**Product**
In-wheel drive motor: a powered 150 mm wheel that bolts to the side plate of a small warehouse robot.

**Who needs it**
- Builders of guided vehicles and mobile robots, who buy complete drive wheels from a specialist maker through dealers.
- Dealers replace worn wheels on site, from the outboard side with one hand tool. The drive stays assembled.

**Performance**
- 24 V battery through the vehicle's inverter
- 2.6 N m at 278 rpm, continuous; 6.8 N m for half a second
- Carries 68 kg; takes 223 N sideways
- Play at the wheel under 1 degree
- Travel read to 0.05 mm or finer, with index and commutation signals
- Level floors: no parking brake

**Fit**
- Aluminium chassis plate, 150 x 150 x 6 mm, with a 53.5 mm opening that everything inboard must pass
- Seven M4 screws from inboard at 45 degree steps on a 62 mm circle, reaching 5 mm past the plate; the bottom place stays empty
- At most 45 mm outboard of the plate's outer face and 62 mm inboard of it
- Tread at least 5 mm clear of the plate
- Mass at most 2 kg
- Three 16 AWG power leads and one 5.5 mm signal cable of fifteen cores leave downward, inboard. A pull on the signal cable must not reach its connector.

**Environment**
- Indoors, dry, dusty floors, 5 to 30 °C

**Making it**
- 1,500 a year
- The maker is a precision turning and small-motor shop. Tooling must suit small batches, and assembly is by hand at a bench with a small press.

---

**What the wheel has to do**

At 278 rpm a 150 mm wheel travels at 2.2 m/s. The 2.6 N m gives 35 N of pull, and the peak gives 91 N. The 68 kg is 667 N upward at the tread. I take the 223 N at the floor, 75 mm from the axis, because that is its worst place: it tips the wheel with 16.7 N m.

**Getting a motor through a 53.5 mm hole**

A motor of 53 mm passes the opening. Inside its shell there is room for a rotor of 28.3 mm. At a continuous air-gap shear of 14 kPa, driving the wheel directly takes a length of 2.6 / (2π × 14,000 × 0.01415²) = 148 mm. I have 62 mm. A flat direct-drive motor inside the wheel could give the torque, but its heat would have to leave through the wheel's spindle. I put the motor inboard, on a flange against the plate, and the gears in the wheel.

At 9:1 and about 90% efficiency the motor gives 0.32 N m, and the stack shrinks to 18 mm. At 5:1 it would be 33 mm, and the unit would reach about 70 mm inboard. A second gear stage with 10 mm teeth would push the wheel's face past 50 mm. One planetary stage it is: sun 12 teeth, planets 42, ring 96, module 0.5. With the ring fixed and the carrier driving, 1 + 96/12 = 9. Holding the carrier instead gives only 8.

**Carrying the robot round the gears, not through them**

Two 7 mm wheel bearings behind the gears need 14 mm, where 8.3 mm lies between planet cage and flange; the wheel's face would go out to 46 mm. So two sealed 55 x 72 x 9 bearings surround the gears. They sit on a fixed spindle and carry a drum, to which the wheel is screwed.

The tread's middle lies 1.25 mm outboard of the outer bearing's middle. The bearings are only 9 mm apart, so the outer one carries 667 × 10.25/9 = 760 N. The side load adds 16.7 N m / 9 mm = 1.86 kN, 2.6 kN in all, against a static rating of over 8 kN.

The outer rings turn under a load that stands still, so they are tight in the drum. The inner rings slide on the spindle. A shim sets 0.02 to 0.12 mm of float. The flange seats on the spindle's end, so its screws never squeeze the bearings.

**Gears**

At peak the sun carries about 0.84 N m, which makes 0.84 / (3 × 0.003) = 93 N a mesh. Twelve teeth would be undercut, so the sun is shifted by +0.4 and planets and ring match it. The sun is hobbed on the motor shaft in 16MnCr5 and cased. The planets are 100Cr6, hardened through, because needles run directly in their bores. The ring is 42CrMo4 and stays at its hardness as sold. It is a separate open piece, so that a broach can pass right through; it is bonded into the C45 spindle and keyed with a pin.

The planet pins are held at both ends, by the drum's 5.5 mm floor and by a cage on three posts. Each pin sees 6.8 / (3 × 0.0135) = 168 N.

The loaded drum rides slightly off centre in its bearings, so the teeth need room. The planets' teeth are 0.065 mm thin and their mates' 0.025 mm: 0.09 mm a mesh. That gives 0.09/13.5 rad, or 0.38 degrees at the wheel; play in the needles adds a little, and the sum stays under half a degree.

**Motor and its heat**

Fourteen magnets run in a twelve-tooth stator with an air gap of 0.35 mm. Each phase has four coils of 17 turns, about 3.8 m of 0.5 mm wire, or 0.335 ohm. The current flows through two phases at a time, 0.67 ohm in all, so at 5.6 A the copper loses 5.6² × 0.67 = 21 W cold. I estimate 2.8 K a watt on this plate. In 30 °C air the copper loss, about 28 W hot, then brings the winding near 110 °C. Iron loss adds to that, and class H allows 180 °C. At 24 V and 5.6 A the motor takes at most 134 W, and 76 W reach the wheel at 278 rpm.

Voltage is tighter. With 19 turns I estimate 333 rpm unloaded on 24 V. At 278 rpm, 4.0 V would be left where the hot winding needs 4.9 V, and the speed would fall to about 265 rpm. A winding with fewer turns runs faster but asks more current for the same torque. The speed is asked for, so the coils have 17 turns, for 333 × 19/17 = 372 rpm unloaded. That leaves 24 − 24 × 278/372 = 6.1 V; the winding needs 5.6 × 0.67 = 3.75 V cold and about 5.1 V hot. It costs 5.6 A instead of 5 A, and about 4 W more heat in the hot copper. The hot wheel then reaches 372 × (24 − 5.1)/24 = 293 rpm, which is only 15 rpm to spare on an estimate.

The rotor runs in a 608 and a 626 bearing, preloaded by a wave washer. The sun's 7.4 mm tip passes the front bearing's 8 mm bore, so that bearing goes on over the teeth.

**How 1,500 a year shapes the pieces**

Round pieces are turned, with their main seats cut in one holding: flange, end plate and housing in 6061-T6, drum and spindle in C45. The 36 laminations are stamped, bore and outline together. Encoder base and cap are moulded in PBT-GF30, the coils' end insulators in PPS-GF40, with draft on their main walls. The tread is rubber, a urethane of 70 Shore A cast on the aluminium hub; two grooves 1 mm deep key it. Bearings, magnets, pins, needles and screws are bought.

**Signals and leads**

A reflective disc of 256 lines on the motor shaft, interpolated eightfold, gives 2,048 periods a turn, or 18,432 a wheel turn: 0.026 mm of travel each. The disc is timed with a key through a slot, which a silicone seal then shuts.

The power leads are soldered to a ring-shaped phase board and leave through a grommet in the end plate. The signal cable is tied to a tongue on the encoder base, so a pull ends in the end plate. No wire crosses a turning joint.

**Putting it together, and the dealer's job**

Pins, planets and cage go into the drum. The spindle with its ring gear is turned into mesh. Each wheel bearing is then pressed in by its outer ring, and a spiral ring holds the pair. Shim, shield and flange follow. The rotor goes in next. A thin guard tube over it keeps the magnets off the stator as the housing comes down, and is drawn out through the phase board. End plate, encoder and cap close the rear. The signal cable leaves the bench plugged in but untied. Its tie lies in the box, and the fitter closes it in the cap's open notch once the drive is through the plate.

The wheel goes on last: a 6 mm pin centres it and three M5 screws with one socket size hold it. Their holes pass through the drum's floor into the greased room, so threadlocker must seal them again after each change.

**Check against the brief**

- Wheel diameter: met, 150 mm at the crown.
- Continuous 2.6 N m at 278 rpm: not shown yet. I estimate 293 rpm hot, only 15 rpm to spare, without the iron loss's heat or the drop in inverter and leads. It is to be tested on a hot motor; if it falls short, the coils need 16 turns and more current. The inverter also cuts back at 85 °C, measured at the encoder board, and the temperature there at 2.6 N m is still to be worked out.
- Peak 6.8 N m for half a second: to be tested. At an estimated 0.465 N m an ampere it asks 14.6 A; I set the peak current at 17.4 A.
- 68 kg and 223 N: met by calculation at the bearings, with 2.6 kN on the outer one against over 8 kN static. Their life is still to be worked out, from running hours and a share of side load that the buyer must give; the tread's bond is to be tested.
- Play: met, under 0.5 degrees.
- Travel reading: 0.026 mm a period by design, with index and commutation tracks on the disc; the sensor chip is still to be chosen and tested. Gear play is not seen by the encoder: each reversal can misread 0.09/13.5 × 75 = 0.5 mm. I must ask the buyer whether 0.05 mm has to hold through reversals; if so, the wheel itself needs an encoder.
- Plate and screws: the opening is met by calculation, with the signal cable untied. Tied, its 5.5 mm jacket would have only 26.75 − 23.75 = 3 mm between tie and opening to fold back in. Untied, it folds in the 7.4 mm of bare cores behind the plug, on a radius of 7.4 / (π/2) = 4.7 mm, and the jacket reaches 12.6 + 4.7 + 2.75 = 20 mm from the axis, inside the opening's 26.75 mm. So the tie stays off until the drive is through the plate, which gives the fitter one more job and leaves the plug open to a pull until then; how the loose cable folds is to be tested. The shell is 53 mm and about 53.1 mm over its label. The threads are 5 mm deep with the shield behind them, so a longer screw would push on it. The screws reach just 5 mm, which leaves nothing for their length tolerance or the plate's. That stays open: the shield needs pockets behind the threads.
- Reach: met, 40.5 mm outboard and 55.5 mm inboard.
- Tread to plate: met, 6 mm as drawn, and 6 − 0.5 − 0.12 = 5.4 mm with the wheel tipped and its float taken up.
- Mass: met by estimate, 1.78 kg; to be weighed.
- Leads and cable: met in layout once the fitter has closed the tie; the tie's pull is to be tested.
- Wheel change: met, three screws from outside.
- Dust and temperature: gear room and encoder disc are closed, but the rear is not watertight. Winding, magnet and encoder temperatures are to be tested.
- Volume and bench assembly: the processes are chosen for it, but the stamping die, broach and moulds must still be costed against 1,500 a year; assembly time is to be tested.

The main weak spot is the short bearing base. With 0.03 mm of clearance in the bearings, and up to 0.03 mm more where they slide on the spindle, the tread's edge can move 0.06/9 × 75 = 0.5 mm to each side. That is the price of keeping the wheel close to the plate. There is no brake, so the robot holds itself by motor current.

design.py (build123d, millimetres) builds the pieces and their assembly, and ends with product, the parts list, where each made piece names the folder of its shop programs. Its other words: bodies: what moves as one, the first standing still; joins: how the copies of a body hold; joints: a tree, each at 0 in the pose drawn; flexible: thin and springy; couples: gears, screws, belts and cables; rolls: how it runs on the floor; cables: drawn only; order: each copy with the way it comes from, and how far; show: about six seconds of the product at work; stands: false if it is held, hung or bolted down; mounted: what a wall, door or bench holds; along: threaded on before the wire is fixed; planet: wheels on a carrier; part_of: the larger machine; in_place: wound, tied or threaded where it sits; carries: the load of its use; yearly: how many are made in a year; spec: the ratings, loads, sizes and flows of such a product; drives: what moves each axis; tools: tool points with their payload; tolerances: datums, sizes and fits that matter, by piece. Part 1 of 2:

FILE: design.py
"""Geared traction wheel, 150 mm: a 14-pole brushless motor drives a 9:1 planetary stage inside the wheel.

Every piece is built along Z, the axis of the unit, with +Z toward the motor's rear and +Y up.
A name that ends in _AT is a station on that axis, measured from the mounting face.
"""
import math

from build123d import *


EDGE, LEAD = 0.3, 0.5                       # broken edge, lead-in chamfer
SLIP, PRESS, BOND = 0.03, 0.02, 0.05        # on diameter: pilot play, dowel interference; a side: glue gap
DRAFT, ROOT_R = 1, 0.3                      # mouldings: degrees, inside corners
CLEARANCE = {2: 2.4, 2.5: 2.9, 3: 3.4, 4: 4.5, 5: 5.5}      # ISO 273 medium

# Wheel
WHEEL_D, WHEEL_W, WHEEL_AT = 150, 34.5, -40.5
CROWN, TREAD_EDGE = 1.2, 1
RIM_D, DISH_D, DISH_R, WEB = 127, 119, 6, 6.5
RIM_GROOVES, RIM_GROOVE_W, RIM_GROOVE_DEPTH = (6, 24.5), 4, 1       # with the knurl between them, they key the tread
WHEEL_PCD, WHEEL_SCREWS, WHEEL_SCREW, FIRST = 65, 3, 5, 90
WHEEL_SINK_D, WHEEL_HEAD_D, WHEEL_HEAD_RIM, WHEEL_SCREW_L = 11.6, 10, 0.3, 12
CENTRE_PIN_D, CENTRE_PIN_L, SUNK = 6, 10, 0.5

# Drum and wheel bearings
DRUM_D, DRUM_L = 79.5, 28
DRUM_WALL, DRUM_STEP, DRUM_STEP_D = 5.5, 2, 70.4
WHEEL_BEARING = (55, 72, 9)                 # 6811-2RS C3, two of them ring against ring: bore, outside, width
JOURNAL_D, DRUM_BORE = 54.98, 71.98         # g6 and N7: the standing rings slide, the turning ones are tight
JOURNAL_LIMITS, DRUM_LIMITS = [-0.009, 0.01], [-0.019, 0.011]       # ISO 286 55 g6 and 72 N7, from the sizes as drawn
ABUT_D, SHIELD_BORE = 58.5, 55.1            # what bears on the inner rings; the shield slides onto the journal
SHIELD_FLAT, SHIELD_CORNER = 26, 3          # a flat in the shield's bore keeps its outline in line with the flange's
JOURNAL_FLAT, JOURNAL_FLAT_L = SHIELD_FLAT - 0.1, 3.3       # its mate, which ends short of the bearings
SPACER_BORE, SPACER_T, FLOAT = 55.2, 0.4, 0.05      # a shim of 0.3 to 0.8, picked to leave 0.02 to 0.12 of float
RING_BORE, RING_T, GROOVE_D, GROOVE_W = 66, 1, 73.8, 1.3    # spiral retaining ring for a 72 bore

# Planetary stage: fixed ring, carrier output, 1 + 96 / 12 = 9
MODULE, PRESSURE_ANGLE, SHIFT, BACKLASH = 0.5, 20, 0.4, 0.025
PLANET_BACKLASH = 0.065                     # thinner teeth, which stay free when the loaded drum rides off centre in its bearings
SUN_TEETH, PLANET_TEETH, RING_TEETH, PLANETS = 12, 42, 96, 3
RATIO = 1 + RING_TEETH / SUN_TEETH
ORBIT = MODULE * (SUN_TEETH + PLANET_TEETH) / 2
SUN_TIP_D = MODULE * (SUN_TEETH + 2 + 2 * SHIFT)
PLANET_TIP_D = MODULE * (PLANET_TEETH + 2 - 2 * SHIFT)
RING_ADDENDUM = 0.75                        # short tips, which keep off the planets' root fillets
RING_TIP_D = MODULE * (RING_TEETH - 2 * RING_ADDENDUM - 2 * SHIFT)
RING_D, RING_L = 52, 15.5                   # open at both ends, bonded and keyed in the spindle
KEY_R, KEY_D, KEY_L, KEY_NOTCH = 24.3, 2.5, 10, (2.6, 3)
FACE_W, PLANET_W, END_PLAY = 10.5, 10, 0.1
NEEDLES_D, PLANET_BORE = 8, 8.025           # K5x8x10; the bore leaves the needles play on an m6 pin
PIN_D, PIN_L, WASHER_D, WASHER_T = 5, 20, 10, 0.5
CAGE_D, CAGE_T, CAGE_HOLE, CAGE_BORE = 44.5, 4, 12, 30
POST_W, POST_R, POST_FIRST, CAGE_SCREW, CAGE_SINK_D = 7, 18, FIRST + 60, 3, 6.72
POST_H = PLANET_W + 2 * (WASHER_T + END_PLAY)

# Spindle
SPINDLE_L, SPINDLE_LIP, WALL_R = 23, 1.5, 0.4       # the lip bears the wheel's side load only, and none of the screws' pull
SPINDLE_WALL, RING_SEAT_D = SPINDLE_L - RING_L, RING_D + SLIP
RELIEF_W, RELIEF_DEPTH = 1.1, 0.2           # grinding reliefs
SPINDLE_PCD, SPINDLE_SCREWS, SPINDLE_SCREW, SPINDLE_CBORE = 36, 6, 4, (8, 4.2)
DOWEL_D, DOWEL_L = 3, 12

# Flange; chassis face: 7 x M4 at 45 degrees on PCD 62
FLANGE_D, FLANGE_T, FLAT = 69.2, 5, 28.5
MOUNT_PCD, MOUNT_HOLES, MOUNT_STEP, MOUNT_SCREW = 62, 7, 45, 4
PILOT_D, PILOT_L, SPIGOT_L, FRONT_LIP, FRONT_LIP_D = 27, 5.5, 2.5, 2, 19
SHIELD_T = 1.5

# Motor shell
MOTOR_D, HOUSING_L, PLATE_RIM = 53, 41.5, 1
HOUSING_BORE, PLATE_T, BOSS_D, BOSS_L, REAR_LIP, REAR_LIP_D = 49, 5, 24, 4.5, 1.2, 14
TIE_PCD, TIES, TIE_FIRST, TIE_SCREW = 44, 4, 45, 2.5
FRONT_BEARING, REAR_BEARING = (8, 22, 7), (6, 19, 6)        # 608-2RS, 626-2Z
REAR_SEAT_D, WAVE_GAP = 19.02, 0.7                          # the outer ring slides as the shell warms
WAVES, WAVE_BORE, WAVE_D, WAVE_T, WAVE_H = 3, 15.2, 18.6, 0.2, 0.9
LABEL_AT, LABEL_L, LABEL_ARC, LABEL_T, LABEL_R = 7.5, 26, 86, 0.1, 1.5

TURNS, WIRE_D = 17, 0.5
TEETH, STATOR_D, STATOR_BORE, STATOR_TURN = 12, 50, 29, 15
STATOR_SEAT_D = STATOR_D + 2 * BOND         # epoxy
LAMINATIONS, LAMINATION_T = 36, 0.5
STACK = LAMINATIONS * LAMINATION_T
TOOTH_W, SHOE, YOKE, SLOT_MOUTH, SLOT_R = 3.4, 15.4, 19.5, 2, 0.3     # SHOE, YOKE: from the axis, along a tooth
LINER_T, COIL_BUILD, TINNED_D = 0.2, (1.5, 2.4), 0.7
TAIL_R, TAIL_SIDE, TAIL_HOLE = 17.5, 2.2, 1.1
INSULATOR_T, INSULATOR_H, FENCE_T, FENCE_W, FENCE_H = 1, 5, 0.9, 4.4, 2.5
SOLDER_ROOM_W, SOLDER_ROOM_H = 10, 1.6      # in the insulator's wall, under the joints of the leads
PEG_R, PEG_POST_D, PEG_HOLE, PEG_D, PEG_L = 22, 3.8, 2, 1.8, 2
GUIDE_D, GUIDE_HOLE, GUIDE_L, GUIDE_DEPTH = 2.2, 2.4, 6.5, 4.5      # pegs that clock phase board, flange and end plate to the stack
PHASE_BOARD_D, PHASE_BOARD_BORE, PHASE_BOARD_T, PHASE_NOTCH = 49, 29.5, 1.6, 3.6      # the bore passes the rotor's guard tube

# Rotor
POLES, CORE_AF, CORE_BORE, MAGNET_W, MAGNET_T, GLUE_LINE = 14, 22.7, 10, 5, 2.5, 0.05
ROTOR_D = CORE_AF + 2 * (GLUE_LINE + MAGNET_T)              # 27.8, and 27.94 with every part at its limit
SLEEVE_D, SLEEVE_T = 28.3, 0.15
NECK_D, NECK_L, COLLAR_D, CORE_SEAT_D, TAIL_D = 5, 6.5, 11.5, 10.03, 8.5
STUB_D, STUB_L, SEAT_OVER = 4, 4, 0.005     # SEAT_OVER: k5

# Leads, and their slot in the end plate
LEAD_D, LEAD_X, LEAD_Y, LEAD_HOLE, LEAD_BEND = 1.75, (-6.9, -4.3, -1.7), -21, 1.6, 5.3      # 16 AWG, ETFE
COPPER_D, STRIPPED = 1.4, 5
CORES, CORE_D, CORE_PITCH, JACKET_D = 15, 0.6, 0.8, 5.5     # 28 AWG
JACKET_Y, JACKET_Z = -20, 7.9               # where the jacket begins, and its height over the end plate
CABLE_TIE_W, CABLE_TIE_T, CABLE_TIE_HEAD, CABLE_TIE_Y = 2.5, 1, (3.2, 3.6, 3.6), -22.5
CUT_Y = -45                                 # the leads run on to 457 and have free ends; drawn cut short
SLOT_W, SLOT_Y, SLOT_CORNER, GROMMET_LIP, GROMMET_NOSE = 18, -18.8, 1.6, 0.8, 1.2
GROMMET_SQUEEZE, GROMMET_HOLE = 0.6, 1.4    # 17% under the end plate, 20% on the leads
SPARE_WAYS, SPARE_X, SPARE_PITCH, SPARE_D = 5, 4.8, 1.4, 1

# Encoder: the disc is bonded with its index over the set screw. With the rotor held by a direct current, the hub is
# turned by the key, through the slot in the base, until the U track switches, and is locked there. A seal then shuts
# the slot, so that end plate, base and board close the disc's room all round
HUB_D, HUB_L, HUB_SCREW, HUB_SCREW_Z = 12, 3.8, 2, 1.9
DISC_D, DISC_BORE, DISC_T = 20, 8, 0.5
DISC_LINES, INTERPOLATION = 256, 8          # 5.4 lines a mm under the sensor, which makes 2048 periods a turn of them
BASE_D, BASE_BORE, BASE_H, BASE_PILOT_D, BASE_PILOT = 24, 21.5, 6.5, 21.3, 0.6
BASE_TURN, BASE_SCREW, BASE_SCREW_R, BASE_BOSS_D = -25, 2, 13.6, 4.8
BASE_PEG_R, BASE_POST_D, BASE_PEG_D, BASE_PEG_HOLE, BASE_RIB = 17.8, 2.4, 1.3, 1.5, 1.2
BASE_LIP_BORE, BASE_LIP_T = 20, 1           # the board lies on this lip
KEY_SLOT_W, KEY_MOUTH_W, KEY_SLOT_H, HOOD_Y = 6, 5, 3.4, 16
SEAL_T, SEAL_SQUEEZE = 4, 0.25
SEAL_Y = BASE_BORE / 2 + SEAL_T             # the seal lies between the end plate's pilot and the narrow mouth
SILL_W, SILL_T, SILL_H = 13.3, 1.6, 7.8     # it fills the cap's window up to the plug
TONGUE_T, TONGUE_Y, TONGUE_BAR = 1.6, -25.2, (7.5, 1.2)     # the signal cable is tied to it; the bar keeps the tie on
TONGUE_Z = JACKET_Z - JACKET_D / 2 - TONGUE_T
BOARD_D, BOARD_T, BOARD_EDGE, BOARD_NOTCH = 41, 1.2, -10.8, 9.6
SENSOR_R, SENSOR_SIZE = 7.5, (4, 4, 0.9)
SOCKET_Y, SOCKET_SIZE, PLUG_SIZE, PLUG_IN, PLUG_GRIP = -8.6, (14.2, 2.8, 1.75), (12.8, 4.6, 1.2), 2, 0.04

# Cap
CAP_H, CAP_EDGE, BEAD_BORE, BEAD_D, BEAD_H = 12.5, 0.8, 40, 44.5, 0.5
NOTCH_Y, NOTCH_W, NOTCH_FLARE = -12.6, 15, 15               # centred on the flange's flat
CAP_PCD, CAP_TURN, CAP_SCREW = 32.5, 27, 2.5
WELL_D, WELL_DEPTH, WELL_EDGE = 5.8, 3.3, 0.6               # DIN 974 counterbores, for pan heads of 5
CAP_WALL, CAP_POST_D, WINDOW_W, WINDOW_H = 1.5, 5.4, 13.6, 9.4

# Stations
DRUM_AT = WHEEL_AT + WEB
FLOOR_AT = DRUM_AT + DRUM_WALL
OUTER_BEARING_AT = FLOOR_AT + DRUM_STEP
INNER_BEARING_AT = OUTER_BEARING_AT + WHEEL_BEARING[2]
SPACER_AT = INNER_BEARING_AT + WHEEL_BEARING[2]
GROOVE_AT = SPACER_AT - END_PLAY
SHIELD_AT = SPACER_AT + SPACER_T + FLOAT
GEARS_AT = OUTER_BEARING_AT - SPINDLE_LIP
PLANET_AT = FLOOR_AT + WASHER_T + END_PLAY
FRONT_BEARING_AT = -FLANGE_T - PILOT_L + FRONT_LIP
STACK_AT = 10
PHASE_BOARD_AT = STACK_AT + STACK + INSULATOR_H
REAR_AT = HOUSING_L + PLATE_RIM
PLATE_AT = REAR_AT - PLATE_T
WAVE_AT = REAR_AT - REAR_LIP - WAVE_GAP
REAR_BEARING_AT = WAVE_AT - REAR_BEARING[2]
BOARD_AT = REAR_AT + BASE_H
SHIELD_L = -FLANGE_T - SHIELD_AT
LEADS_AT = PLATE_AT + GROMMET_NOSE + LEAD_BEND

UPWARD = (Align.CENTER, Align.CENTER, Align.MIN)
DOWNWARD = (Align.CENTER, Align.CENTER, Align.MAX)


def polar(radius, angle):
    return radius * math.cos(math.radians(angle)), radius * math.sin(math.radians(angle))


def circle_of(radius, count, first=0, step=None):
    return [polar(radius, first + k * (step or 360 / count)) for k in range(count)]


WHEEL_HOLES = circle_of(WHEEL_PCD / 2, WHEEL_SCREWS, FIRST)
PIN_HOLES = circle_of(ORBIT, PLANETS, FIRST)
POST_HOLES = circle_of(POST_R, PLANETS, POST_FIRST)
SPINDLE_HOLES = circle_of(SPINDLE_PCD / 2, SPINDLE_SCREWS)
DOWEL_HOLES = [polar(SPINDLE_PCD / 2, FIRST)]
KEY_HOLES = [polar(KEY_R, FIRST)]
CHASSIS_HOLES = circle_of(MOUNT_PCD / 2, MOUNT_HOLES, -MOUNT_STEP, MOUNT_STEP)
TIE_HOLES = circle_of(TIE_PCD / 2, TIES, TIE_FIRST)
GUIDE_HOLES = circle_of(PEG_R, 2, STATOR_TURN)
CAP_HOLES = circle_of(CAP_PCD / 2, 2, CAP_TURN)
BASE_HOLES = circle_of(BASE_SCREW_R, 2, BASE_TURN)
BASE_PEGS = circle_of(BASE_PEG_R, 2, BASE_TURN)
LEAD_HOLES = [(x, LEAD_Y) for x in LEAD_X]
LEADS_ANGLE = math.degrees(math.atan2(LEAD_Y, LEAD_X[1]))
TOOTH_ANGLES = [STATOR_TURN + k * 360 / TEETH for k in range(TEETH)]


def half_section(*corners):
    """The section of a turned piece, from (diameter, z) corners."""
    with BuildSketch(Plane.XZ) as section:
        Polygon(*[(d / 2, z) for d, z in corners], align=None)
    return section.sketch


def rims(part, *places):
    """The round edges about the axis at these (diameter, z)."""
    return [e for e in part.edges().filter_by(GeomType.CIRCLE)
            if any(abs(2 * e.radius - d) < 1e-3 and (e.arc_center - Vector(0, 0, z)).length < 1e-3 for d, z in places)]


def kinks(sketch):
    """The corners of an outline, without the points where its edges join smoothly."""
    def headings(corner):
        return [e % t for e in sketch.edges() for t in (0, 1) if (e @ t - Vector(corner)).length < 1e-4]

    return [v for v in sketch.vertices() if headings(v)[0].cross(headings(v)[1]).length > 0.01]


def level(points, z):
    return [(x, y, z) for x, y in points]


def annulus(bore, d, z=0):
    with BuildSketch(Plane.XY.offset(z)) as ring:
        Circle(d / 2)
        Circle(bore / 2, mode=Mode.SUBTRACT)
    return ring.sketch


def gear_outline(teeth, shift, backlash=BACKLASH, addendum=1, dedendum=1.25, turn=0):
    """Involute teeth, the first one on +X."""
    alpha, pitch = math.radians(PRESSURE_ANGLE), MODULE * teeth / 2
    base, tip, root = pitch * math.cos(alpha), pitch + MODULE * (addendum + shift), pitch - MODULE * (dedendum - shift)
    thickness = MODULE * (math.pi / 2 + 2 * shift * math.tan(alpha)) - backlash

    def half_angle(radius):
        roll = math.acos(min(base / radius, 1))
        return math.degrees(thickness / (2 * pitch) + math.tan(alpha) - alpha - math.tan(roll) + roll)

    foot = max(base, root)
    radii = [foot + (tip - foot) * (k / 4) ** 1.5 for k in range(5)]
    step = 360 / teeth
    with BuildLine() as tooth:
        for side in (-1, 1):
            Spline(*[polar(r, side * half_angle(r)) for r in radii])
            if root < base:
                Line(*[polar(r, side * half_angle(foot)) for r in (root, foot)])
        ThreePointArc(*[polar(tip, side * half_angle(tip)) for side in (-1, 0, 1)])
        ThreePointArc(*[polar(root, a) for a in (half_angle(foot), step / 2, step - half_angle(foot))])
    return Face(Wire([edge.rotate(Axis.Z, turn + k * step) for k in range(teeth) for edge in tooth.edges()]))


def ring_gaps():
    """What the broach takes out of the ring gear."""
    return gear_outline(RING_TEETH, -SHIFT, -BACKLASH, addendum=1.25, dedendum=RING_ADDENDUM + 0.1, turn=180 / RING_TEETH)


def below_flat(z, flat=FLAT):
    with BuildSketch(Plane.XY.offset(z)) as cut:
        with Locations((0, -flat)):
            Rectangle(FLANGE_D, FLANGE_D, align=(Align.CENTER, Align.MAX))
    return cut.sketch


def open_notches(radius, count, first, width):
    """Round-ended notches that run outward from a pitch circle."""
    with BuildSketch() as notches:
        with PolarLocations(1.5 * radius, count, first):
            SlotCenterToCenter(radius, width)
    return notches.sketch


# ---------------------------------------------------------------- wheel

def rim_grooves():
    with BuildPart() as grooves:
        for z in RIM_GROOVES:
            extrude(annulus(RIM_D - 2 * RIM_GROOVE_DEPTH, RIM_D, z), RIM_GROOVE_W)
    return grooves.part


def make_tread():
    with BuildPart() as tread:
        with BuildSketch(Plane.XZ) as section:
            shoulder = WHEEL_D / 2 - CROWN
            with BuildLine():
                Polyline((shoulder, 0), (RIM_D / 2, 0), (RIM_D / 2, WHEEL_W), (shoulder, WHEEL_W))
                ThreePointArc((shoulder, 0), (WHEEL_D / 2, WHEEL_W / 2), (shoulder, WHEEL_W))
            make_face()
            fillet(section.vertices().group_by(Axis.X)[-1], TREAD_EDGE)
        revolve(axis=Axis.Z)
        add(rim_grooves())
    return tread.part


def make_wheel_hub():
    with BuildPart() as hub:
        revolve(half_section((CENTRE_PIN_D + SLIP, 0), (RIM_D, 0), (RIM_D, WHEEL_W), (DISH_D, WHEEL_W), (DISH_D, WEB),
                             (CENTRE_PIN_D + SLIP, WEB)), Axis.Z)
        fillet(rims(hub, (DISH_D, WEB)), DISH_R)
        add(rim_grooves(), mode=Mode.SUBTRACT)
        chamfer(rims(hub, (DISH_D, WHEEL_W), (CENTRE_PIN_D + SLIP, WEB)), LEAD)
        with Locations(Plane.XY.rotated((0, 180, 0))):
            with Locations(*WHEEL_HOLES):
                CounterSinkHole(CLEARANCE[WHEEL_SCREW] / 2, WHEEL_SINK_D / 2, counter_sink_angle=90)
    return hub.part


# ---------------------------------------------------------------- gearbox

def make_drum():
    seat, groove = DRUM_WALL + DRUM_STEP, GROOVE_AT - DRUM_AT
    with BuildPart() as drum:
        revolve(half_section((0, 0), (DRUM_D, 0), (DRUM_D, DRUM_L), (DRUM_BORE, DRUM_L), (DRUM_BORE, seat),
                             (DRUM_STEP_D, seat), (DRUM_STEP_D, DRUM_WALL), (0, DRUM_WALL)), Axis.Z)
        chamfer(rims(drum, (DRUM_D, 0), (DRUM_D, DRUM_L), (DRUM_BORE, DRUM_L)), EDGE)
        extrude(annulus(DRUM_STEP_D, GROOVE_D, groove), GROOVE_W, mode=Mode.SUBTRACT)
        with Locations(Plane.XY.rotated((0, 180, 0))):
            CounterSinkHole((CENTRE_PIN_D - PRESS) / 2, CENTRE_PIN_D / 2 + EDGE, counter_sink_angle=90)
            with Locations(*PIN_HOLES):
                CounterSinkHole((PIN_D - PRESS) / 2, PIN_D / 2 + EDGE, counter_sink_angle=90)
        with Locations(*WHEEL_HOLES):
            Hole(WHEEL_SCREW / 2)
        with Locations(*POST_HOLES):
            Hole(CAGE_SCREW / 2)
    return drum.part


def make_planet_gear():
    with BuildPart() as planet:
        extrude(gear_outline(PLANET_TEETH, -SHIFT, PLANET_BACKLASH), PLANET_W)
        Hole(PLANET_BORE / 2)
        chamfer(rims(planet, (PLANET_BORE, 0), (PLANET_BORE, PLANET_W)), EDGE)
        # Ring and sun slide into mesh over the chamfered tooth ends.
        revolve(half_section((PLANET_TIP_D - 2 * LEAD, PLANET_W), (PLANET_TIP_D + 2 * LEAD, PLANET_W),
                             (PLANET_TIP_D + 2 * LEAD, PLANET_W - 2 * LEAD)), Axis.Z, mode=Mode.SUBTRACT)
    return planet.part


def make_planet_cage():
    top = POST_H + CAGE_T
    with BuildPart() as cage:
        extrude(annulus(CAGE_HOLE, CAGE_D, POST_H), CAGE_T)
        chamfer(rims(cage, (CAGE_D, top), (CAGE_HOLE, top)), EDGE)
        with BuildSketch():
            with PolarLocations(POST_R, PLANETS, POST_FIRST):
                Rectangle(POST_R, POST_W)
            add(annulus(CAGE_BORE, CAGE_D), mode=Mode.INTERSECT)
        extrude(amount=POST_H)
        with Locations(*PIN_HOLES):
            Hole((PIN_D + PRESS) / 2)
        with Locations(*level(PIN_HOLES, POST_H)):
            Cone(PIN_D / 2 + EDGE, PIN_D / 2 - EDGE, 2 * EDGE, align=UPWARD, mode=Mode.SUBTRACT)
        with Locations(*level(POST_HOLES, top)):
            CounterSinkHole(CLEARANCE[CAGE_SCREW] / 2, CAGE_SINK_D / 2, counter_sink_angle=90)
    return cage.part


def make_ring_gear():
    wide, deep = KEY_NOTCH
    with BuildPart() as ring:
        extrude(annulus(RING_TIP_D, RING_D), RING_L)
        chamfer(rims(ring, (RING_TIP_D, 0), (RING_D, RING_L)), LEAD)
        extrude(ring_gaps(), RING_L, mode=Mode.SUBTRACT)
        with Locations(*level(KEY_HOLES, RING_L)):
            Box(wide, 3 * KEY_D, deep, align=DOWNWARD, mode=Mode.SUBTRACT)
    return ring.part


def make_ring_gear_spindle():
    foot = SPINDLE_L - JOURNAL_FLAT_L
    with BuildPart() as spindle:
        revolve(half_section((RING_SEAT_D, 0), (ABUT_D, 0), (ABUT_D, SPINDLE_LIP), (JOURNAL_D, SPINDLE_LIP),
                             (JOURNAL_D, SPINDLE_L), (PILOT_D, SPINDLE_L), (PILOT_D, RING_L), (RING_SEAT_D, RING_L)), Axis.Z)
        fillet(rims(spindle, (RING_SEAT_D, RING_L)), WALL_R)
        chamfer(rims(spindle, (JOURNAL_D, SPINDLE_L), (PILOT_D, SPINDLE_L), (RING_SEAT_D, 0)), LEAD)
        extrude(annulus(JOURNAL_D - 2 * RELIEF_DEPTH, ABUT_D, SPINDLE_LIP), RELIEF_W, mode=Mode.SUBTRACT)
        with BuildSketch(Plane.YZ):         # the flat that clocks the shield, with its lead-in
            Polygon((LEAD - JOURNAL_FLAT, SPINDLE_L), (-ABUT_D / 2, SPINDLE_L), (-ABUT_D / 2, foot), (-JOURNAL_FLAT, foot),
                    (-JOURNAL_FLAT, SPINDLE_L - LEAD), align=None)
        extrude(amount=ABUT_D / 2, both=True, mode=Mode.SUBTRACT)
        with Locations(*SPINDLE_HOLES):
            Hole(SPINDLE_SCREW / 2)
        for d, holes in ((DOWEL_D, DOWEL_HOLES), (KEY_D, KEY_HOLES)):
            with Locations(*level(holes, SPINDLE_L)):
                CounterSinkHole((d - PRESS) / 2, d / 2 + EDGE, counter_sink_angle=90)
    return spindle.part


def make_bearing_spacer():
    with BuildPart() as spacer:
        extrude(annulus(SPACER_BORE, ABUT_D), SPACER_T)
    return spacer.part


def make_bearing_shield():
    neck = SHIELD_L - SHIELD_T
    with BuildPart() as shield:
        revolve(half_section((0, 0), (ABUT_D, 0), (ABUT_D, neck), (FLANGE_D, neck), (FLANGE_D, SHIELD_L), (0, SHIELD_L)), Axis.Z)
        chamfer(rims(shield, (FLANGE_D, neck)), EDGE)
        extrude(below_flat(neck), SHIELD_T, mode=Mode.SUBTRACT)
        with BuildSketch() as bore:
            Circle(SHIELD_BORE / 2)
            add(below_flat(0, SHIELD_FLAT), mode=Mode.SUBTRACT)
            fillet(kinks(bore), SHIELD_CORNER)
        extrude(amount=SHIELD_L, mode=Mode.SUBTRACT)
    return shield.part


def make_flange():
    nose, seat, pilot, spigot = -FLANGE_T - PILOT_L, FRONT_BEARING[1], PILOT_D - SLIP, HOUSING_BORE - SLIP
    with BuildPart() as flange:
        revolve(half_section((FRONT_LIP_D, nose), (pilot, nose), (pilot, -FLANGE_T), (FLANGE_D, -FLANGE_T), (FLANGE_D, 0),
                             (spigot, 0), (spigot, SPIGOT_L), (seat, SPIGOT_L), (seat, FRONT_BEARING_AT),
                             (FRONT_LIP_D, FRONT_BEARING_AT)), Axis.Z)
        chamfer(rims(flange, (pilot, nose), (spigot, SPIGOT_L), (seat, SPIGOT_L)), LEAD)
        chamfer(rims(flange, (FLANGE_D, 0), (FLANGE_D, -FLANGE_T)), EDGE)
        extrude(below_flat(0), -FLANGE_T, mode=Mode.SUBTRACT)
        with Locations(*CHASSIS_HOLES):
            CounterSinkHole(MOUNT_SCREW / 2, MOUNT_SCREW / 2 + EDGE, counter_sink_angle=90)
        with Locations(*level(GUIDE_HOLES, SPIGOT_L)):
            CounterSinkHole(GUIDE_HOLE / 2, GUIDE_HOLE / 2 + EDGE, GUIDE_DEPTH, counter_sink_angle=90)
        with Locations(*TIE_HOLES):
            Hole(TIE_SCREW / 2)
        with Locations(*DOWEL_HOLES):
            Hole((DOWEL_D + SLIP) / 2)
        with Locations(*level(SPINDLE_HOLES, SPIGOT_L)):
            CounterBoreHole(CLEARANCE[SPINDLE_SCREW] / 2, SPINDLE_CBORE[0] / 2, SPINDLE_CBORE[1])
    return flange.part


# ---------------------------------------------------------------- motor

def make_motor_housing():
    seat = STATOR_SEAT_D
    with BuildPart() as housing:
        revolve(half_section((HOUSING_BORE, 0), (MOTOR_D, 0), (MOTOR_D, HOUSING_L), (seat, HOUSING_L), (seat, STACK_AT),
                             (HOUSING_BORE, STACK_AT)), Axis.Z)
        chamfer(rims(housing, (HOUSING_BORE, 0), (seat, HOUSING_L)), LEAD)
        chamfer(rims(housing, (MOTOR_D, HOUSING_L)), EDGE)      # the leads pass over this edge
    return housing.part


def stator_slots():
    """The twelve winding spaces, without their mouths."""
    with BuildSketch() as slots:
        RegularPolygon(YOKE, TEETH, major_radius=False, rotation=180 / TEETH)
        RegularPolygon(SHOE, TEETH, major_radius=False, rotation=180 / TEETH, mode=Mode.SUBTRACT)
        with PolarLocations(YOKE, TEETH):
            Rectangle(YOKE, TOOTH_W, mode=Mode.SUBTRACT)
        fillet(slots.vertices(), SLOT_R)
    return slots.sketch


def slot_mouths():
    with BuildSketch() as mouths:
        with PolarLocations(SHOE, TEETH, 180 / TEETH):
            Rectangle(YOKE - SHOE, SLOT_MOUTH)
    return mouths.sketch


def make_stator_lamination():
    with BuildPart() as lamination:
        with BuildSketch():
            add(annulus(STATOR_BORE, STATOR_D))
            add(stator_slots(), mode=Mode.SUBTRACT)
            add(slot_mouths(), mode=Mode.SUBTRACT)
            add(open_notches(TIE_PCD / 2, TIES, TIE_FIRST - STATOR_TURN, CLEARANCE[TIE_SCREW]), mode=Mode.SUBTRACT)
            with PolarLocations(PEG_R, 2):
                Circle(PEG_HOLE / 2, mode=Mode.SUBTRACT)
        extrude(amount=LAMINATION_T)
    return lamination.part


def make_end_insulator():
    with BuildPart() as cover:              # round shoulders, over which the wire bends
        Box(YOKE - SHOE + INSULATOR_T / 2, TOOTH_W, INSULATOR_T, align=(Align.MIN, Align.CENTER, Align.MIN))
        fillet(cover.edges().filter_by(Axis.X).group_by(Axis.Z)[-1], 1.5 * WIRE_D)
    with BuildPart() as insulator:
        with BuildSketch():                 # outer wall
            RegularPolygon(YOKE + INSULATOR_T, TEETH, major_radius=False, rotation=180 / TEETH)
        extrude(amount=INSULATOR_H, taper=0.7 * DRAFT)
        with BuildSketch():
            RegularPolygon(YOKE, TEETH, major_radius=False, rotation=180 / TEETH)
        extrude(amount=INSULATOR_H, taper=-0.7 * DRAFT, mode=Mode.SUBTRACT)
        with PolarLocations(YOKE, 2, LEADS_ANGLE - STATOR_TURN):
            with Locations((0, 0, INSULATOR_H)):
                Box(SOLDER_ROOM_W, SOLDER_ROOM_W, SOLDER_ROOM_H, align=DOWNWARD, mode=Mode.SUBTRACT)
        with PolarLocations(SHOE, TEETH):   # a cover on each tooth, and a fence that keeps the coil off the rotor
            add(cover.part)
            Box(FENCE_T, FENCE_W, FENCE_H, align=(Align.MAX, Align.CENTER, Align.MIN))
        with BuildSketch():                 # posts, with a peg into the stack below and a long guide peg above
            with PolarLocations(PEG_R, 2):
                Circle(PEG_POST_D / 2)
        extrude(amount=INSULATOR_H, taper=DRAFT)
        with Locations(*level(circle_of(PEG_R, 2), -PEG_L)):
            Cylinder(PEG_D / 2, PEG_L, align=UPWARD)
        with Locations(*level(circle_of(PEG_R, 2), INSULATOR_H)):
            Cylinder(GUIDE_D / 2, GUIDE_L, align=UPWARD)
        chamfer(insulator.edges().group_by(Axis.Z)[-1], LEAD)
    return insulator.part


def make_slot_liner():
    slot = stator_slots().faces().sort_by_distance(polar(YOKE, 180 / TEETH))[0]
    with BuildPart() as liner:
        with BuildSketch():
            add(slot)
            offset(amount=-LINER_T, mode=Mode.SUBTRACT)
            add(slot_mouths(), mode=Mode.SUBTRACT)
        extrude(amount=STACK)
    return liner.part


def make_coil():
    """The winding of the tooth on +X, with its two tinned tails."""
    wide, long, core_r = TOOTH_W + 2 * LINER_T, STACK + 2 * INSULATOR_T, LINER_T
    with BuildPart() as coil:
        for x, build in zip((SHOE + SLOT_R, YOKE - SLOT_R), COIL_BUILD):
            with BuildSketch(Plane.YZ.offset(x)):
                with Locations((0, STACK / 2)):
                    RectangleRounded(wide + 2 * build, long + 2 * build, core_r + build)
        loft()
        with BuildSketch(Plane.YZ):
            with Locations((0, STACK / 2)):
                RectangleRounded(wide, long, core_r)
        extrude(amount=YOKE, mode=Mode.SUBTRACT)
        with Locations(*[(TAIL_R, side * TAIL_SIDE, STACK + 1.5 * INSULATOR_T) for side in (-1, 1)]):
            Cylinder(TINNED_D / 2, INSULATOR_H + PHASE_BOARD_T - INSULATOR_T, align=UPWARD)
    return coil.part


def make_phase_board():
    with BuildPart() as board:
        with BuildSketch():
            add(annulus(PHASE_BOARD_BORE, PHASE_BOARD_D))
            add(open_notches(TIE_PCD / 2, TIES, TIE_FIRST, PHASE_NOTCH), mode=Mode.SUBTRACT)
        extrude(amount=PHASE_BOARD_T)
        with PolarLocations(TAIL_R, TEETH, STATOR_TURN):
            with Locations((0, -TAIL_SIDE), (0, TAIL_SIDE)):
                Hole(TAIL_HOLE / 2)
        with Locations(*GUIDE_HOLES):
            Hole(GUIDE_HOLE / 2)
        with Locations(*LEAD_HOLES):
            Hole(LEAD_HOLE / 2)
    return board.part


def make_sun_shaft():
    """Its origin lies in the mounting face, so that its shoulders are the stations."""
    front, rear, stub = FRONT_BEARING[0] + SEAT_OVER, REAR_BEARING[0] + SEAT_OVER, STUB_D - PRESS
    neck, collar, end = GEARS_AT + FACE_W, FRONT_BEARING_AT + FRONT_BEARING[2], REAR_AT + STUB_L
    with BuildPart() as shaft:
        revolve(half_section((0, GEARS_AT), (SUN_TIP_D, GEARS_AT), (SUN_TIP_D, neck), (NECK_D, neck), (NECK_D, neck + NECK_L),
                             (front, FRONT_BEARING_AT - LEAD), (front, collar), (COLLAR_D, collar), (COLLAR_D, STACK_AT),
                             (CORE_SEAT_D, STACK_AT), (CORE_SEAT_D, STACK_AT + STACK), (TAIL_D, STACK_AT + STACK),
                             (TAIL_D, REAR_BEARING_AT), (rear, REAR_BEARING_AT), (rear, REAR_AT), (stub, REAR_AT),
                             (stub, end), (0, end)), Axis.Z)
        chamfer(rims(shaft, (SUN_TIP_D, GEARS_AT), (CORE_SEAT_D, STACK_AT + STACK), (rear, REAR_AT), (stub, end)), EDGE)
        for d, z in ((front, collar - RELIEF_W), (CORE_SEAT_D, STACK_AT), (rear, REAR_BEARING_AT)):
            extrude(annulus(d - 2 * RELIEF_DEPTH, COLLAR_D, z), RELIEF_W, mode=Mode.SUBTRACT)
        with BuildSketch(Plane.XY.offset(GEARS_AT)):        # tooth gaps
            Circle(SUN_TIP_D)
            add(gear_outline(SUN_TEETH, SHIFT, addendum=1.1), mode=Mode.SUBTRACT)
        extrude(amount=FACE_W, mode=Mode.SUBTRACT)
    return shaft.part


def make_rotor_core():
    with BuildPart() as core:
        with BuildSketch():
            RegularPolygon(CORE_AF / 2, POLES, major_radius=False, rotation=180 / POLES)
        extrude(amount=STACK)
        Hole(CORE_BORE / 2)
        chamfer(rims(core, (CORE_BORE, 0), (CORE_BORE, STACK)), EDGE)
    return core.part


def make_magnet():
    with BuildPart() as magnet:
        with BuildSketch():
            Circle(ROTOR_D / 2)
            with Locations((CORE_AF / 2 + GLUE_LINE, 0)):
                Rectangle(ROTOR_D, MAGNET_W, align=(Align.MIN, Align.CENTER), mode=Mode.INTERSECT)
        extrude(amount=STACK)
    return magnet.part


def lead_slot(more=0):
    with BuildSketch() as slot:
        with Locations((0, SLOT_Y + more)):
            RectangleRounded(SLOT_W + 2 * more, SLOT_W, SLOT_CORNER + more, align=(Align.CENTER, Align.MAX))
    return slot.sketch


def make_end_plate():
    """Its origin lies in its rear face."""
    spigot, seat, nose, pilot = STATOR_SEAT_D - SLIP, REAR_SEAT_D, -PLATE_T - BOSS_L, BASE_PILOT_D
    with BuildPart() as plate:
        revolve(half_section((seat, nose), (BOSS_D, nose), (BOSS_D, -PLATE_T), (spigot, -PLATE_T), (spigot, -PLATE_RIM),
                             (MOTOR_D, -PLATE_RIM), (MOTOR_D, 0), (pilot, 0), (pilot, BASE_PILOT), (REAR_LIP_D, BASE_PILOT),
                             (REAR_LIP_D, -REAR_LIP), (seat, -REAR_LIP)), Axis.Z)
        chamfer(rims(plate, (seat, nose), (BOSS_D, nose), (spigot, -PLATE_T), (pilot, BASE_PILOT)), EDGE)
        extrude(lead_slot(), -PLATE_T, mode=Mode.SUBTRACT)
        with Locations(*TIE_HOLES):
            Hole(CLEARANCE[TIE_SCREW] / 2)
        with Locations(*GUIDE_HOLES):
            Hole(GUIDE_HOLE / 2)
        with Locations(*CAP_HOLES):
            Hole(CAP_SCREW / 2)
        with Locations(*BASE_HOLES):
            Hole(BASE_SCREW / 2)
    return plate.part


def make_lead_grommet():
    """Drawn free; the end plate squeezes it against the phase board, with its nose in the slot."""
    with BuildPart() as grommet:
        extrude(lead_slot(), GROMMET_NOSE)
        extrude(lead_slot(GROMMET_LIP), GROMMET_SQUEEZE)
        extrude(lead_slot(GROMMET_LIP), PHASE_BOARD_AT + PHASE_BOARD_T - PLATE_AT)
        Cylinder(STATOR_SEAT_D / 2, 2 * PLATE_T, mode=Mode.INTERSECT)
        with Locations(*LEAD_HOLES):
            Hole(GROMMET_HOLE / 2)
        with Locations((SPARE_X, LEAD_Y, GROMMET_NOSE)):
            with GridLocations(SPARE_PITCH, 0, SPARE_WAYS, 1):
                Hole(SPARE_D / 2, SPARE_D)
    return grommet.part


def make_rating_label():
    with BuildPart() as label:
        with BuildSketch():
            with BuildLine():
                arc = CenterArc((0, 0), (MOTOR_D + LABEL_T) / 2, -90 - LABEL_ARC / 2, LABEL_ARC)
            trace(arc, LABEL_T)
        extrude(amount=LABEL_L)
        fillet([e for e in label.edges().filter_by(GeomType.LINE) if e.length < 2 * LABEL_T], LABEL_R)
    return label.part


# ---------------------------------------------------------------- encoder

def make_encoder_hub():
    spigot, top = DISC_BORE - SLIP, HUB_L + DISC_T
    with BuildPart() as hub:
        revolve(half_section((STUB_D, 0), (HUB_D, 0), (HUB_D, HUB_L), (spigot, HUB_L), (spigot, top), (STUB_D, top)), Axis.Z)
        chamfer(rims(hub, (STUB_D, 0)), EDGE)
        with BuildSketch(Plane.XZ):
            with Locations((0, HUB_SCREW_Z)):
                Circle(HUB_SCREW / 2)
        extrude(amount=-HUB_D, mode=Mode.SUBTRACT)
    return hub.part


def key_slot(width=KEY_SLOT_W, more=0):
    """The section of the way through the base's wall to the set screw; with more, that of its seal."""
    with BuildSketch() as section:
        with Locations((0, -more)):
            Trapezoid(width + 2 * more, KEY_SLOT_H + 2 * more, 90 - 3 * DRAFT, align=(Align.CENTER, Align.MIN))
        fillet(section.vertices().group_by(Axis.Y)[-1], 2 * ROOT_R + more)
    return section.sketch


def make_slot_seal():
    """Drawn free; between the base's hood and the end plate it is squeezed by 8% in width and 13% in height."""
    with BuildPart() as seal:
        extrude(key_slot(more=SEAL_SQUEEZE), SEAL_T)
    return seal.part


def base_hood():
    """It lengthens the key slot to a seat for the seal."""
    with BuildPart() as hood:
        with BuildSketch():
            Rectangle(KEY_SLOT_W + 2 * BASE_RIB, HOOD_Y, align=(Align.CENTER, Align.MIN))
        extrude(amount=KEY_SLOT_H + BASE_RIB, taper=DRAFT)
    return hood.part


def base_tongue():
    """The cable's tongue, before it is hollowed from below."""
    with BuildPart() as tongue:
        with BuildSketch() as outline:
            with Locations((0, TONGUE_Y)):
                Rectangle(JACKET_D, NOTCH_Y + SILL_T - TONGUE_Y, align=(Align.CENTER, Align.MIN))
                Rectangle(*TONGUE_BAR, align=(Align.CENTER, Align.MIN))
            fillet(outline.vertices(), ROOT_R)
        extrude(amount=TONGUE_Z + TONGUE_T, taper=DRAFT)
    return tongue.part


def base_room():
    """The disc's room, the key slot, the screw holes and the hollow under the tongue."""
    heel = SLOT_Y + LEAD
    with BuildPart() as room:
        for d, high in ((BASE_BORE, BASE_H - BASE_LIP_T), (BASE_LIP_BORE, BASE_H)):
            with BuildSketch():
                Circle(d / 2)
            extrude(amount=high, taper=DRAFT)
        extrude(Plane.XZ * key_slot(), -SEAL_Y)
        extrude(Plane.XZ * key_slot(KEY_MOUTH_W), -BASE_D)
        with BuildSketch(Plane.XY.offset(BASE_H)):
            with Locations(*BASE_HOLES):
                Circle(CLEARANCE[BASE_SCREW] / 2)
        extrude(amount=-BASE_H, taper=-DRAFT)
        with BuildSketch(Plane.YZ):         # the tongue stands on the end plate, and reaches over the phase leads
            Polygon((heel, 0), (JACKET_Y, TONGUE_Z), (-MOTOR_D / 2, TONGUE_Z), (-MOTOR_D / 2, 0), align=None)
        extrude(amount=TONGUE_BAR[0], both=True)
        with BuildSketch():
            with Locations((0, NOTCH_Y)):
                Rectangle(JACKET_D - 2 * BASE_RIB, NOTCH_Y - TONGUE_Y, align=(Align.CENTER, Align.MAX))
        extrude(amount=TONGUE_Z, taper=DRAFT)
    return room.part


def make_encoder_base():
    with BuildPart() as base:
        with BuildSketch() as outline:      # dust wall round the disc, screw bosses, ribs out to the posts, and the sill's back
            Circle(BASE_D / 2)
            with Locations(*BASE_HOLES):
                Circle(BASE_BOSS_D / 2)
            with Locations(*BASE_PEGS):
                Circle(BASE_POST_D / 2)
            Rectangle(2 * BASE_PEG_R, BASE_RIB, rotation=BASE_TURN)
            Rectangle(SILL_W - 2 * BASE_RIB, BASE_D / 2, align=(Align.CENTER, Align.MAX))
            fillet(kinks(outline), ROOT_R)
        extrude(amount=BASE_H)
        draft(base.faces().sort_by(Axis.Z)[1:-1], Plane.XY, DRAFT)
        with BuildSketch():
            with Locations((0, NOTCH_Y)):
                Rectangle(SILL_W, SILL_T, align=(Align.CENTER, Align.MIN))
        extrude(amount=SILL_H, taper=DRAFT)
        add([base_hood(), base_tongue()])
        add(base_room(), mode=Mode.SUBTRACT)
        with Locations(*level(BASE_PEGS, BASE_H)):
            Cylinder(BASE_PEG_D / 2, BOARD_T + LEAD, align=UPWARD)
        chamfer(base.edges().group_by(Axis.Z)[-1], EDGE)
    return base.part


def make_encoder_board():
    with BuildPart() as board:
        with BuildSketch():
            Circle(BOARD_D / 2)
            with Locations((0, BOARD_EDGE)):
                Rectangle(BOARD_D, BOARD_D, align=(Align.CENTER, Align.MAX), mode=Mode.SUBTRACT)
            add(open_notches(CAP_PCD / 2, 2, CAP_TURN, BOARD_NOTCH), mode=Mode.SUBTRACT)
        extrude(amount=BOARD_T)
        with Locations(*BASE_HOLES):
            Hole(CLEARANCE[BASE_SCREW] / 2)
        with Locations(*BASE_PEGS):
            Hole(BASE_PEG_HOLE / 2)
    return board.part


def cap_notch(more=0):
    """The flared notch with its draft; with more, the back of its walls."""
    flare = math.radians(NOTCH_FLARE)
    root, deep = NOTCH_W / 2 + more / math.cos(flare) - more * math.tan(flare), MOTOR_D / 2
    mouth = root + deep * math.tan(flare)
    with BuildPart() as notch:
        with BuildSketch(Plane.XY.offset(CAP_H + 2 * BEAD_H)) as outline:
            with Locations((0, NOTCH_Y + more)):
                Polygon((root, 0), (-root, 0), (-mouth, -deep), (mouth, -deep), align=None)
            fillet(outline.vertices(), 2 * ROOT_R + more)
        extrude(amount=-CAP_H - 3 * BEAD_H, taper=DRAFT)
    return notch.part


def cap_room():
    """The hollow of the cap and the plug's window, less the notch's walls and the screw posts."""
    ceiling, under_well = CAP_H - CAP_WALL, CAP_H - WELL_DEPTH - CAP_WALL
    with BuildPart() as room:
        with BuildSketch():
            Circle(MOTOR_D / 2 - CAP_WALL)
        extrude(amount=ceiling, taper=DRAFT)
        add(cap_notch(CAP_WALL), mode=Mode.SUBTRACT)
        with BuildSketch():
            with Locations((0, NOTCH_Y)):
                Rectangle(WINDOW_W, 4 * CAP_WALL)
        extrude(amount=WINDOW_H, taper=DRAFT)
        add(cap_notch(), mode=Mode.SUBTRACT)
        for d, z in ((CAP_POST_D, 0), (WELL_D + 2 * CAP_WALL, under_well)):
            with BuildSketch(Plane.XY.offset(z)):
                with Locations(*CAP_HOLES):
                    Circle(d / 2)
            extrude(amount=CAP_H - z, taper=-DRAFT, mode=Mode.SUBTRACT)
        fillet(room.faces().sort_by(Axis.Z)[-1].edges(), CAP_WALL / 3)
        with BuildSketch(Plane.XY.offset(CAP_H - WELL_DEPTH)):
            with Locations(*CAP_HOLES):
                Circle(CLEARANCE[CAP_SCREW] / 2)
        extrude(amount=WELL_DEPTH - CAP_H, taper=-DRAFT)
    return room.part


def make_encoder_cap():
    with BuildPart() as cap:
        with BuildSketch():
            Circle(MOTOR_D / 2)
        extrude(amount=CAP_H, taper=DRAFT)
        fillet(cap.edges().sort_by(Axis.Z)[-1], CAP_EDGE)
        with BuildSketch(Plane.XY.offset(CAP_H - WELL_DEPTH)):      # screw wells
            with Locations(*CAP_HOLES):
                Circle(WELL_D / 2)
        extrude(amount=WELL_DEPTH, taper=-DRAFT, mode=Mode.SUBTRACT)
        fillet([e for mouth in cap.faces().sort_by(Axis.Z)[-1].inner_wires() for e in mouth.edges()], WELL_EDGE)
        with BuildSketch(Plane.XZ):                                 # raised bead
            with BuildLine():
                arc = ThreePointArc((BEAD_BORE / 2, CAP_H), ((BEAD_BORE + BEAD_D) / 4, CAP_H + BEAD_H), (BEAD_D / 2, CAP_H))
                Line(arc @ 0, arc @ 1)
            make_face()
        revolve(axis=Axis.Z)
        add(cap_notch(), mode=Mode.SUBTRACT)
        add(cap_room(), mode=Mode.SUBTRACT)
    return cap.part


# ---------------------------------------------------------------- bought parts

def make_ring(bore, d, length):
    with BuildPart() as ring:
        extrude(annulus(bore, d), length)
    return ring.part


def land(bore, d):
    """Where a bearing's inner ring ends and its seal begins."""
    return bore + 0.3 * (d - bore)


def make_inner_ring(bore, d, width):
    with BuildPart() as ring:
        extrude(annulus(bore, land(bore, d)), width)
        chamfer(rims(ring, (bore, 0), (bore, width)), EDGE)
    return ring.part


def make_outer_ring(bore, d, width):
    """With the balls and the sunken seals."""
    with BuildPart() as ring:
        extrude(annulus(d + bore - land(bore, d), d), width)
        chamfer(rims(ring, (d, 0), (d, width)), EDGE)
        extrude(annulus(land(bore, d) + 0.1, d - 1, EDGE), width - 2 * EDGE)
    return ring.part


def make_retaining_ring():
    with BuildPart() as ring:
        extrude(annulus(RING_BORE, GROOVE_D), RING_T)
        with PolarLocations(RING_BORE / 2, 1, 252):         # removal notch
            Box(3, 3, RING_T, align=UPWARD, mode=Mode.SUBTRACT)
    return ring.part


def make_wave_washer():
    """Its free height is 1.5; drawn 0.2 into the end plate, which presses it."""
    def wavy(d, steps=12 * WAVES):
        return Edge.make_spline([(*polar(d / 2, k * 360 / steps), (WAVE_H - WAVE_T) * math.sin(math.pi * WAVES * k / steps) ** 2)
                                 for k in range(steps)], periodic=True)

    with BuildPart() as washer:
        add(Solid.extrude(Face.make_surface_from_curves(wavy(WAVE_BORE), wavy(WAVE_D)), (0, 0, WAVE_T)))
    return washer.part


def make_dowel(d, length):
    with BuildPart() as dowel:
        Cylinder(d / 2, length, align=UPWARD)
        chamfer(dowel.edges().filter_by(GeomType.CIRCLE), d / 10)
    return dowel.part


def hex_socket(across, z):
    with BuildSketch(Plane.XY.offset(z)) as socket:
        RegularPolygon(across / 2, 6, major_radius=False)
    return socket.sketch


def make_socket_screw(d, length, head, key):
    with BuildPart() as screw:
        revolve(half_section((0, -length), (d, -length), (d, 0), (head, 0), (head, d), (0, d)), Axis.Z)
        chamfer(rims(screw, (d, -length), (head, d)), d / 10)
        extrude(hex_socket(key, d), -d / 2, mode=Mode.SUBTRACT)
    return screw.part


def make_pan_screw(d, length, high):
    with BuildPart() as screw:
        revolve(half_section((0, -length), (d, -length), (d, 0), (2 * d, 0), (2 * d, high), (0, high)), Axis.Z)
        fillet(rims(screw, (2 * d, high)), high / 2)
        with Locations((0, 0, high)):
            for turn in (0, 90):
                Box(d, d / 4, high / 2, rotation=(0, 0, turn), align=DOWNWARD, mode=Mode.SUBTRACT)
    return screw.part


def make_cage_screw(length):
    with BuildPart() as screw:
        revolve(half_section((0, -length), (CAGE_SCREW, -length), (CAGE_SCREW, (CAGE_SCREW - CAGE_SINK_D) / 2),
                             (CAGE_SINK_D, 0), (0, 0)), Axis.Z)
        extrude(hex_socket(2, 0), -1.3, mode=Mode.SUBTRACT)
    return screw.part


def make_set_screw(length):
    with BuildPart() as screw:
        Cylinder(HUB_SCREW / 2, length, align=DOWNWARD)
        extrude(hex_socket(0.9, 0), -1.2, mode=Mode.SUBTRACT)
    return screw.part


WHEEL_HEAD_H = WHEEL_HEAD_RIM + (WHEEL_HEAD_D - WHEEL_SCREW) / 2


def make_wheel_screw():
    with BuildPart() as screw:
        revolve(half_section((0, -WHEEL_SCREW_L), (WHEEL_SCREW, -WHEEL_SCREW_L), (WHEEL_SCREW, -WHEEL_HEAD_H),
                             (WHEEL_HEAD_D, -WHEEL_HEAD_RIM), (WHEEL_HEAD_D, 0), (0, 0)), Axis.Z)
        chamfer(rims(screw, (WHEEL_SCREW, -WHEEL_SCREW_L)), LEAD)
        with BuildSketch() as socket:       # hexalobular socket, ISO 10664 no. 25
            Circle(2.25)
            with PolarLocations(2.45, 6):
                Circle(0.85, mode=Mode.SUBTRACT)
            fillet(socket.vertices(), 0.25)
        extrude(amount=-1.8, mode=Mode.SUBTRACT)
    return screw.part


def make_encoder_sensor():
    with BuildPart() as sensor:
        Box(*SENSOR_SIZE, align=DOWNWARD)
    return sensor.part


def make_signal_socket():
    with BuildPart() as socket:
        Box(*SOCKET_SIZE, align=UPWARD)
        with Locations((0, PLUG_IN - SOCKET_SIZE[1] / 2, SOCKET_SIZE[2] / 2)):
            Box(PLUG_SIZE[0] - PLUG_GRIP, *PLUG_SIZE[1:], align=(Align.CENTER, Align.MAX, Align.CENTER), mode=Mode.SUBTRACT)
    return socket.part


def make_signal_plug():
    with BuildPart() as plug:
        Box(*PLUG_SIZE, align=(Align.CENTER, Align.MIN, Align.CENTER))
    return plug.part

def make_cable_tie():
    """It binds the signal cable's jacket to the base's tongue, so that a pull ends in the end plate and not in the plug."""
    under = JACKET_D / 2 + TONGUE_T
    with BuildPart() as tie:
        with BuildSketch():
            for more, mode in ((CABLE_TIE_T, Mode.ADD), (0, Mode.SUBTRACT)):
                with BuildSketch(mode=mode) as loop:
                    Circle(JACKET_D / 2 + more)
                    Rectangle(JACKET_D + 2 * more, under + more, align=(Align.CENTER, Align.MAX))
                    fillet(loop.vertices().group_by(Axis.Y)[0], more + 0.1)
        extrude(amount=CABLE_TIE_W / 2, both=True)
        with Locations((JACKET_D / 2 + CABLE_TIE_T / 2, -under / 2)):
            Box(*CABLE_TIE_HEAD, align=(Align.MIN, Align.CENTER, Align.CENTER))
    return tie.part


# ---------------------------------------------------------------- assembly

UNIT = Location((0, 0, WHEEL_D / 2), (90, 0, 0))    # the unit stands on its tread, the motor toward -y


def at(z, place=(0, 0), turn=0):
    return UNIT * Location((*place, z), (0, 0, turn))


def point(z, place=(0, 0)):
    return list(at(z, place).position)


OVER = Rot(180, 0, 0)
PLANET_TURNS = [FIRST + k * 360 / PLANETS + 180 / PLANET_TEETH for k in range(PLANETS)]
SET_SCREW_L = 4
PLUG_AT, PLUG_Y = BOARD_AT + BOARD_T + SOCKET_SIZE[2] / 2, SOCKET_Y - SOCKET_SIZE[1] / 2 + PLUG_IN - PLUG_SIZE[1]

if __name__ == "__main__":
    wheel_screw, planet, pin = make_wheel_screw(), make_planet_gear(), make_dowel(PIN_D, PIN_L)
    needles, washer = make_ring(PIN_D + SLIP, NEEDLES_D, PLANET_W), make_ring(PIN_D + BOND, WASHER_D, WASHER_T)
    inner_ring, outer_ring = make_inner_ring(*WHEEL_BEARING), make_outer_ring(*WHEEL_BEARING)
    lamination, insulator, liner, coil = make_stator_lamination(), make_end_insulator(), make_slot_liner(), make_coil()
    magnet, cage_screw = make_magnet(), make_cage_screw(20)
    spindle_screw, tie_screw = make_socket_screw(SPINDLE_SCREW, 10, 7, 3), make_socket_screw(TIE_SCREW, 45, 4.5, 2)
    board_screw, cap_screw = make_pan_screw(BASE_SCREW, 12, 1.6), make_pan_screw(CAP_SCREW, 14, 2.1)
    assembly = Compound(children=[
        at(0) * make_flange(),  # Flange-1
        at(WHEEL_AT) * make_tread(),  # Tread-1
        at(WHEEL_AT) * make_wheel_hub(),  # Wheel hub-1
        *[at(WHEEL_AT + SUNK, p) * OVER * wheel_screw for p in WHEEL_HOLES],  # Wheel screw
        at(WHEEL_AT + SUNK) * make_dowel(CENTRE_PIN_D, CENTRE_PIN_L),  # Centre pin-1
        at(DRUM_AT) * make_drum(),  # Drum-1
        *[at(DRUM_AT + EDGE, p) * pin for p in PIN_HOLES],  # Planet pin
        *[at(z, p) * washer for z in (FLOOR_AT, FLOOR_AT + POST_H - WASHER_T) for p in PIN_HOLES],  # Thrust washer
        *[at(PLANET_AT, p) * needles for p in PIN_HOLES],  # Needle bearing
        *[at(PLANET_AT, p, turn) * planet for p, turn in zip(PIN_HOLES, PLANET_TURNS)],  # Planet gear
        at(FLOOR_AT) * make_planet_cage(),  # Planet cage-1
        *[at(FLOOR_AT + POST_H + CAGE_T, p) * cage_screw for p in POST_HOLES],  # Cage screw
        at(GEARS_AT) * make_ring_gear_spindle(),  # Ring gear spindle-1
        at(GEARS_AT) * make_ring_gear(),  # Ring gear-1
        at(-FLANGE_T - EDGE - KEY_L, KEY_HOLES[0]) * make_dowel(KEY_D, KEY_L),  # Ring key-1
        *[at(z) * inner_ring for z in (OUTER_BEARING_AT, INNER_BEARING_AT)],  # Wheel bearing inner
        *[at(z) * outer_ring for z in (OUTER_BEARING_AT, INNER_BEARING_AT)],  # Wheel bearing outer
        at(SPACER_AT) * make_bearing_spacer(),  # Bearing spacer-1
        at(SPACER_AT) * make_retaining_ring(),  # Retaining ring-1
        at(SHIELD_AT) * make_bearing_shield(),  # Bearing shield-1
        at(-FLANGE_T - DOWEL_L / 2, DOWEL_HOLES[0]) * make_dowel(DOWEL_D, DOWEL_L),  # Spindle dowel-1
        *[at(SPIGOT_L - SPINDLE_CBORE[1], p) * spindle_screw for p in SPINDLE_HOLES],  # Spindle screw
        at(0) * make_sun_shaft(),  # Sun shaft-1
        at(STACK_AT) * make_rotor_core(),  # Rotor core-1
        *[at(STACK_AT, turn=k * 360 / POLES) * magnet for k in range(POLES)],  # Magnet
        at(STACK_AT) * make_ring(SLEEVE_D - 2 * SLEEVE_T, SLEEVE_D, STACK),  # Magnet sleeve-1
        at(FRONT_BEARING_AT) * make_inner_ring(*FRONT_BEARING),  # Front bearing inner-1
        at(FRONT_BEARING_AT) * make_outer_ring(*FRONT_BEARING),  # Front bearing outer-1
        at(REAR_BEARING_AT) * make_inner_ring(*REAR_BEARING),  # Rear bearing inner-1
        at(REAR_BEARING_AT) * make_outer_ring(*REAR_BEARING),  # Rear bearing outer-1
        at(0) * make_motor_housing(),  # Motor housing-1
        at(LABEL_AT) * make_rating_label(),  # Rating label-1
        *[at(STACK_AT + k * LAMINATION_T, turn=STATOR_TURN) * lamination for k in range(LAMINATIONS)],  # Stator lamination
        at(STACK_AT, turn=STATOR_TURN) * OVER * insulator,  # End insulator-1
        at(STACK_AT + STACK, turn=STATOR_TURN) * insulator,  # End insulator-2
        *[at(STACK_AT, turn=a) * liner for a in TOOTH_ANGLES],  # Slot liner
        *[at(STACK_AT, turn=a) * coil for a in TOOTH_ANGLES],  # Stator coil
        at(PHASE_BOARD_AT) * make_phase_board(),  # Phase board-1
        at(WAVE_AT) * make_wave_washer(),  # Wave washer-1
        at(REAR_AT) * make_end_plate(),  # End plate-1
        at(PLATE_AT) * make_lead_grommet(),  # Lead grommet-1
        *[at(REAR_AT, p) * tie_screw for p in TIE_HOLES],  # Tie screw
        at(REAR_AT) * make_encoder_hub(),  # Encoder hub-1
        at(REAR_AT + HUB_SCREW_Z, (0, (STUB_D - PRESS) / 2 + SET_SCREW_L)) * Rot(-90, 0, 0) * make_set_screw(SET_SCREW_L),  # Set screw-1
        at(REAR_AT + HUB_L) * make_ring(DISC_BORE, DISC_D, DISC_T),  # Code disc-1
        at(REAR_AT) * make_encoder_base(),  # Encoder base-1
        at(REAR_AT, (0, SEAL_Y)) * Rot(90, 0, 0) * make_slot_seal(),  # Slot seal-1
        at(BOARD_AT) * make_encoder_board(),  # Encoder board-1
        at(BOARD_AT, (0, SENSOR_R)) * make_encoder_sensor(),  # Encoder sensor-1
        at(BOARD_AT + BOARD_T, (0, SOCKET_Y)) * make_signal_socket(),  # Signal socket-1
        at(PLUG_AT, (0, PLUG_Y)) * make_signal_plug(),  # Signal plug-1
        *[at(BOARD_AT + BOARD_T, p) * board_screw for p in BASE_HOLES],  # Board screw
        at(REAR_AT) * make_encoder_cap(),  # Encoder cap-1
        *[at(REAR_AT + CAP_H - WELL_DEPTH, p) * cap_screw for p in CAP_HOLES],  # Cap screw
        at(REAR_AT + JACKET_Z, (0, CABLE_TIE_Y)) * Rot(90, 0, 0) * make_cable_tie(),  # Cable tie-1
    ])
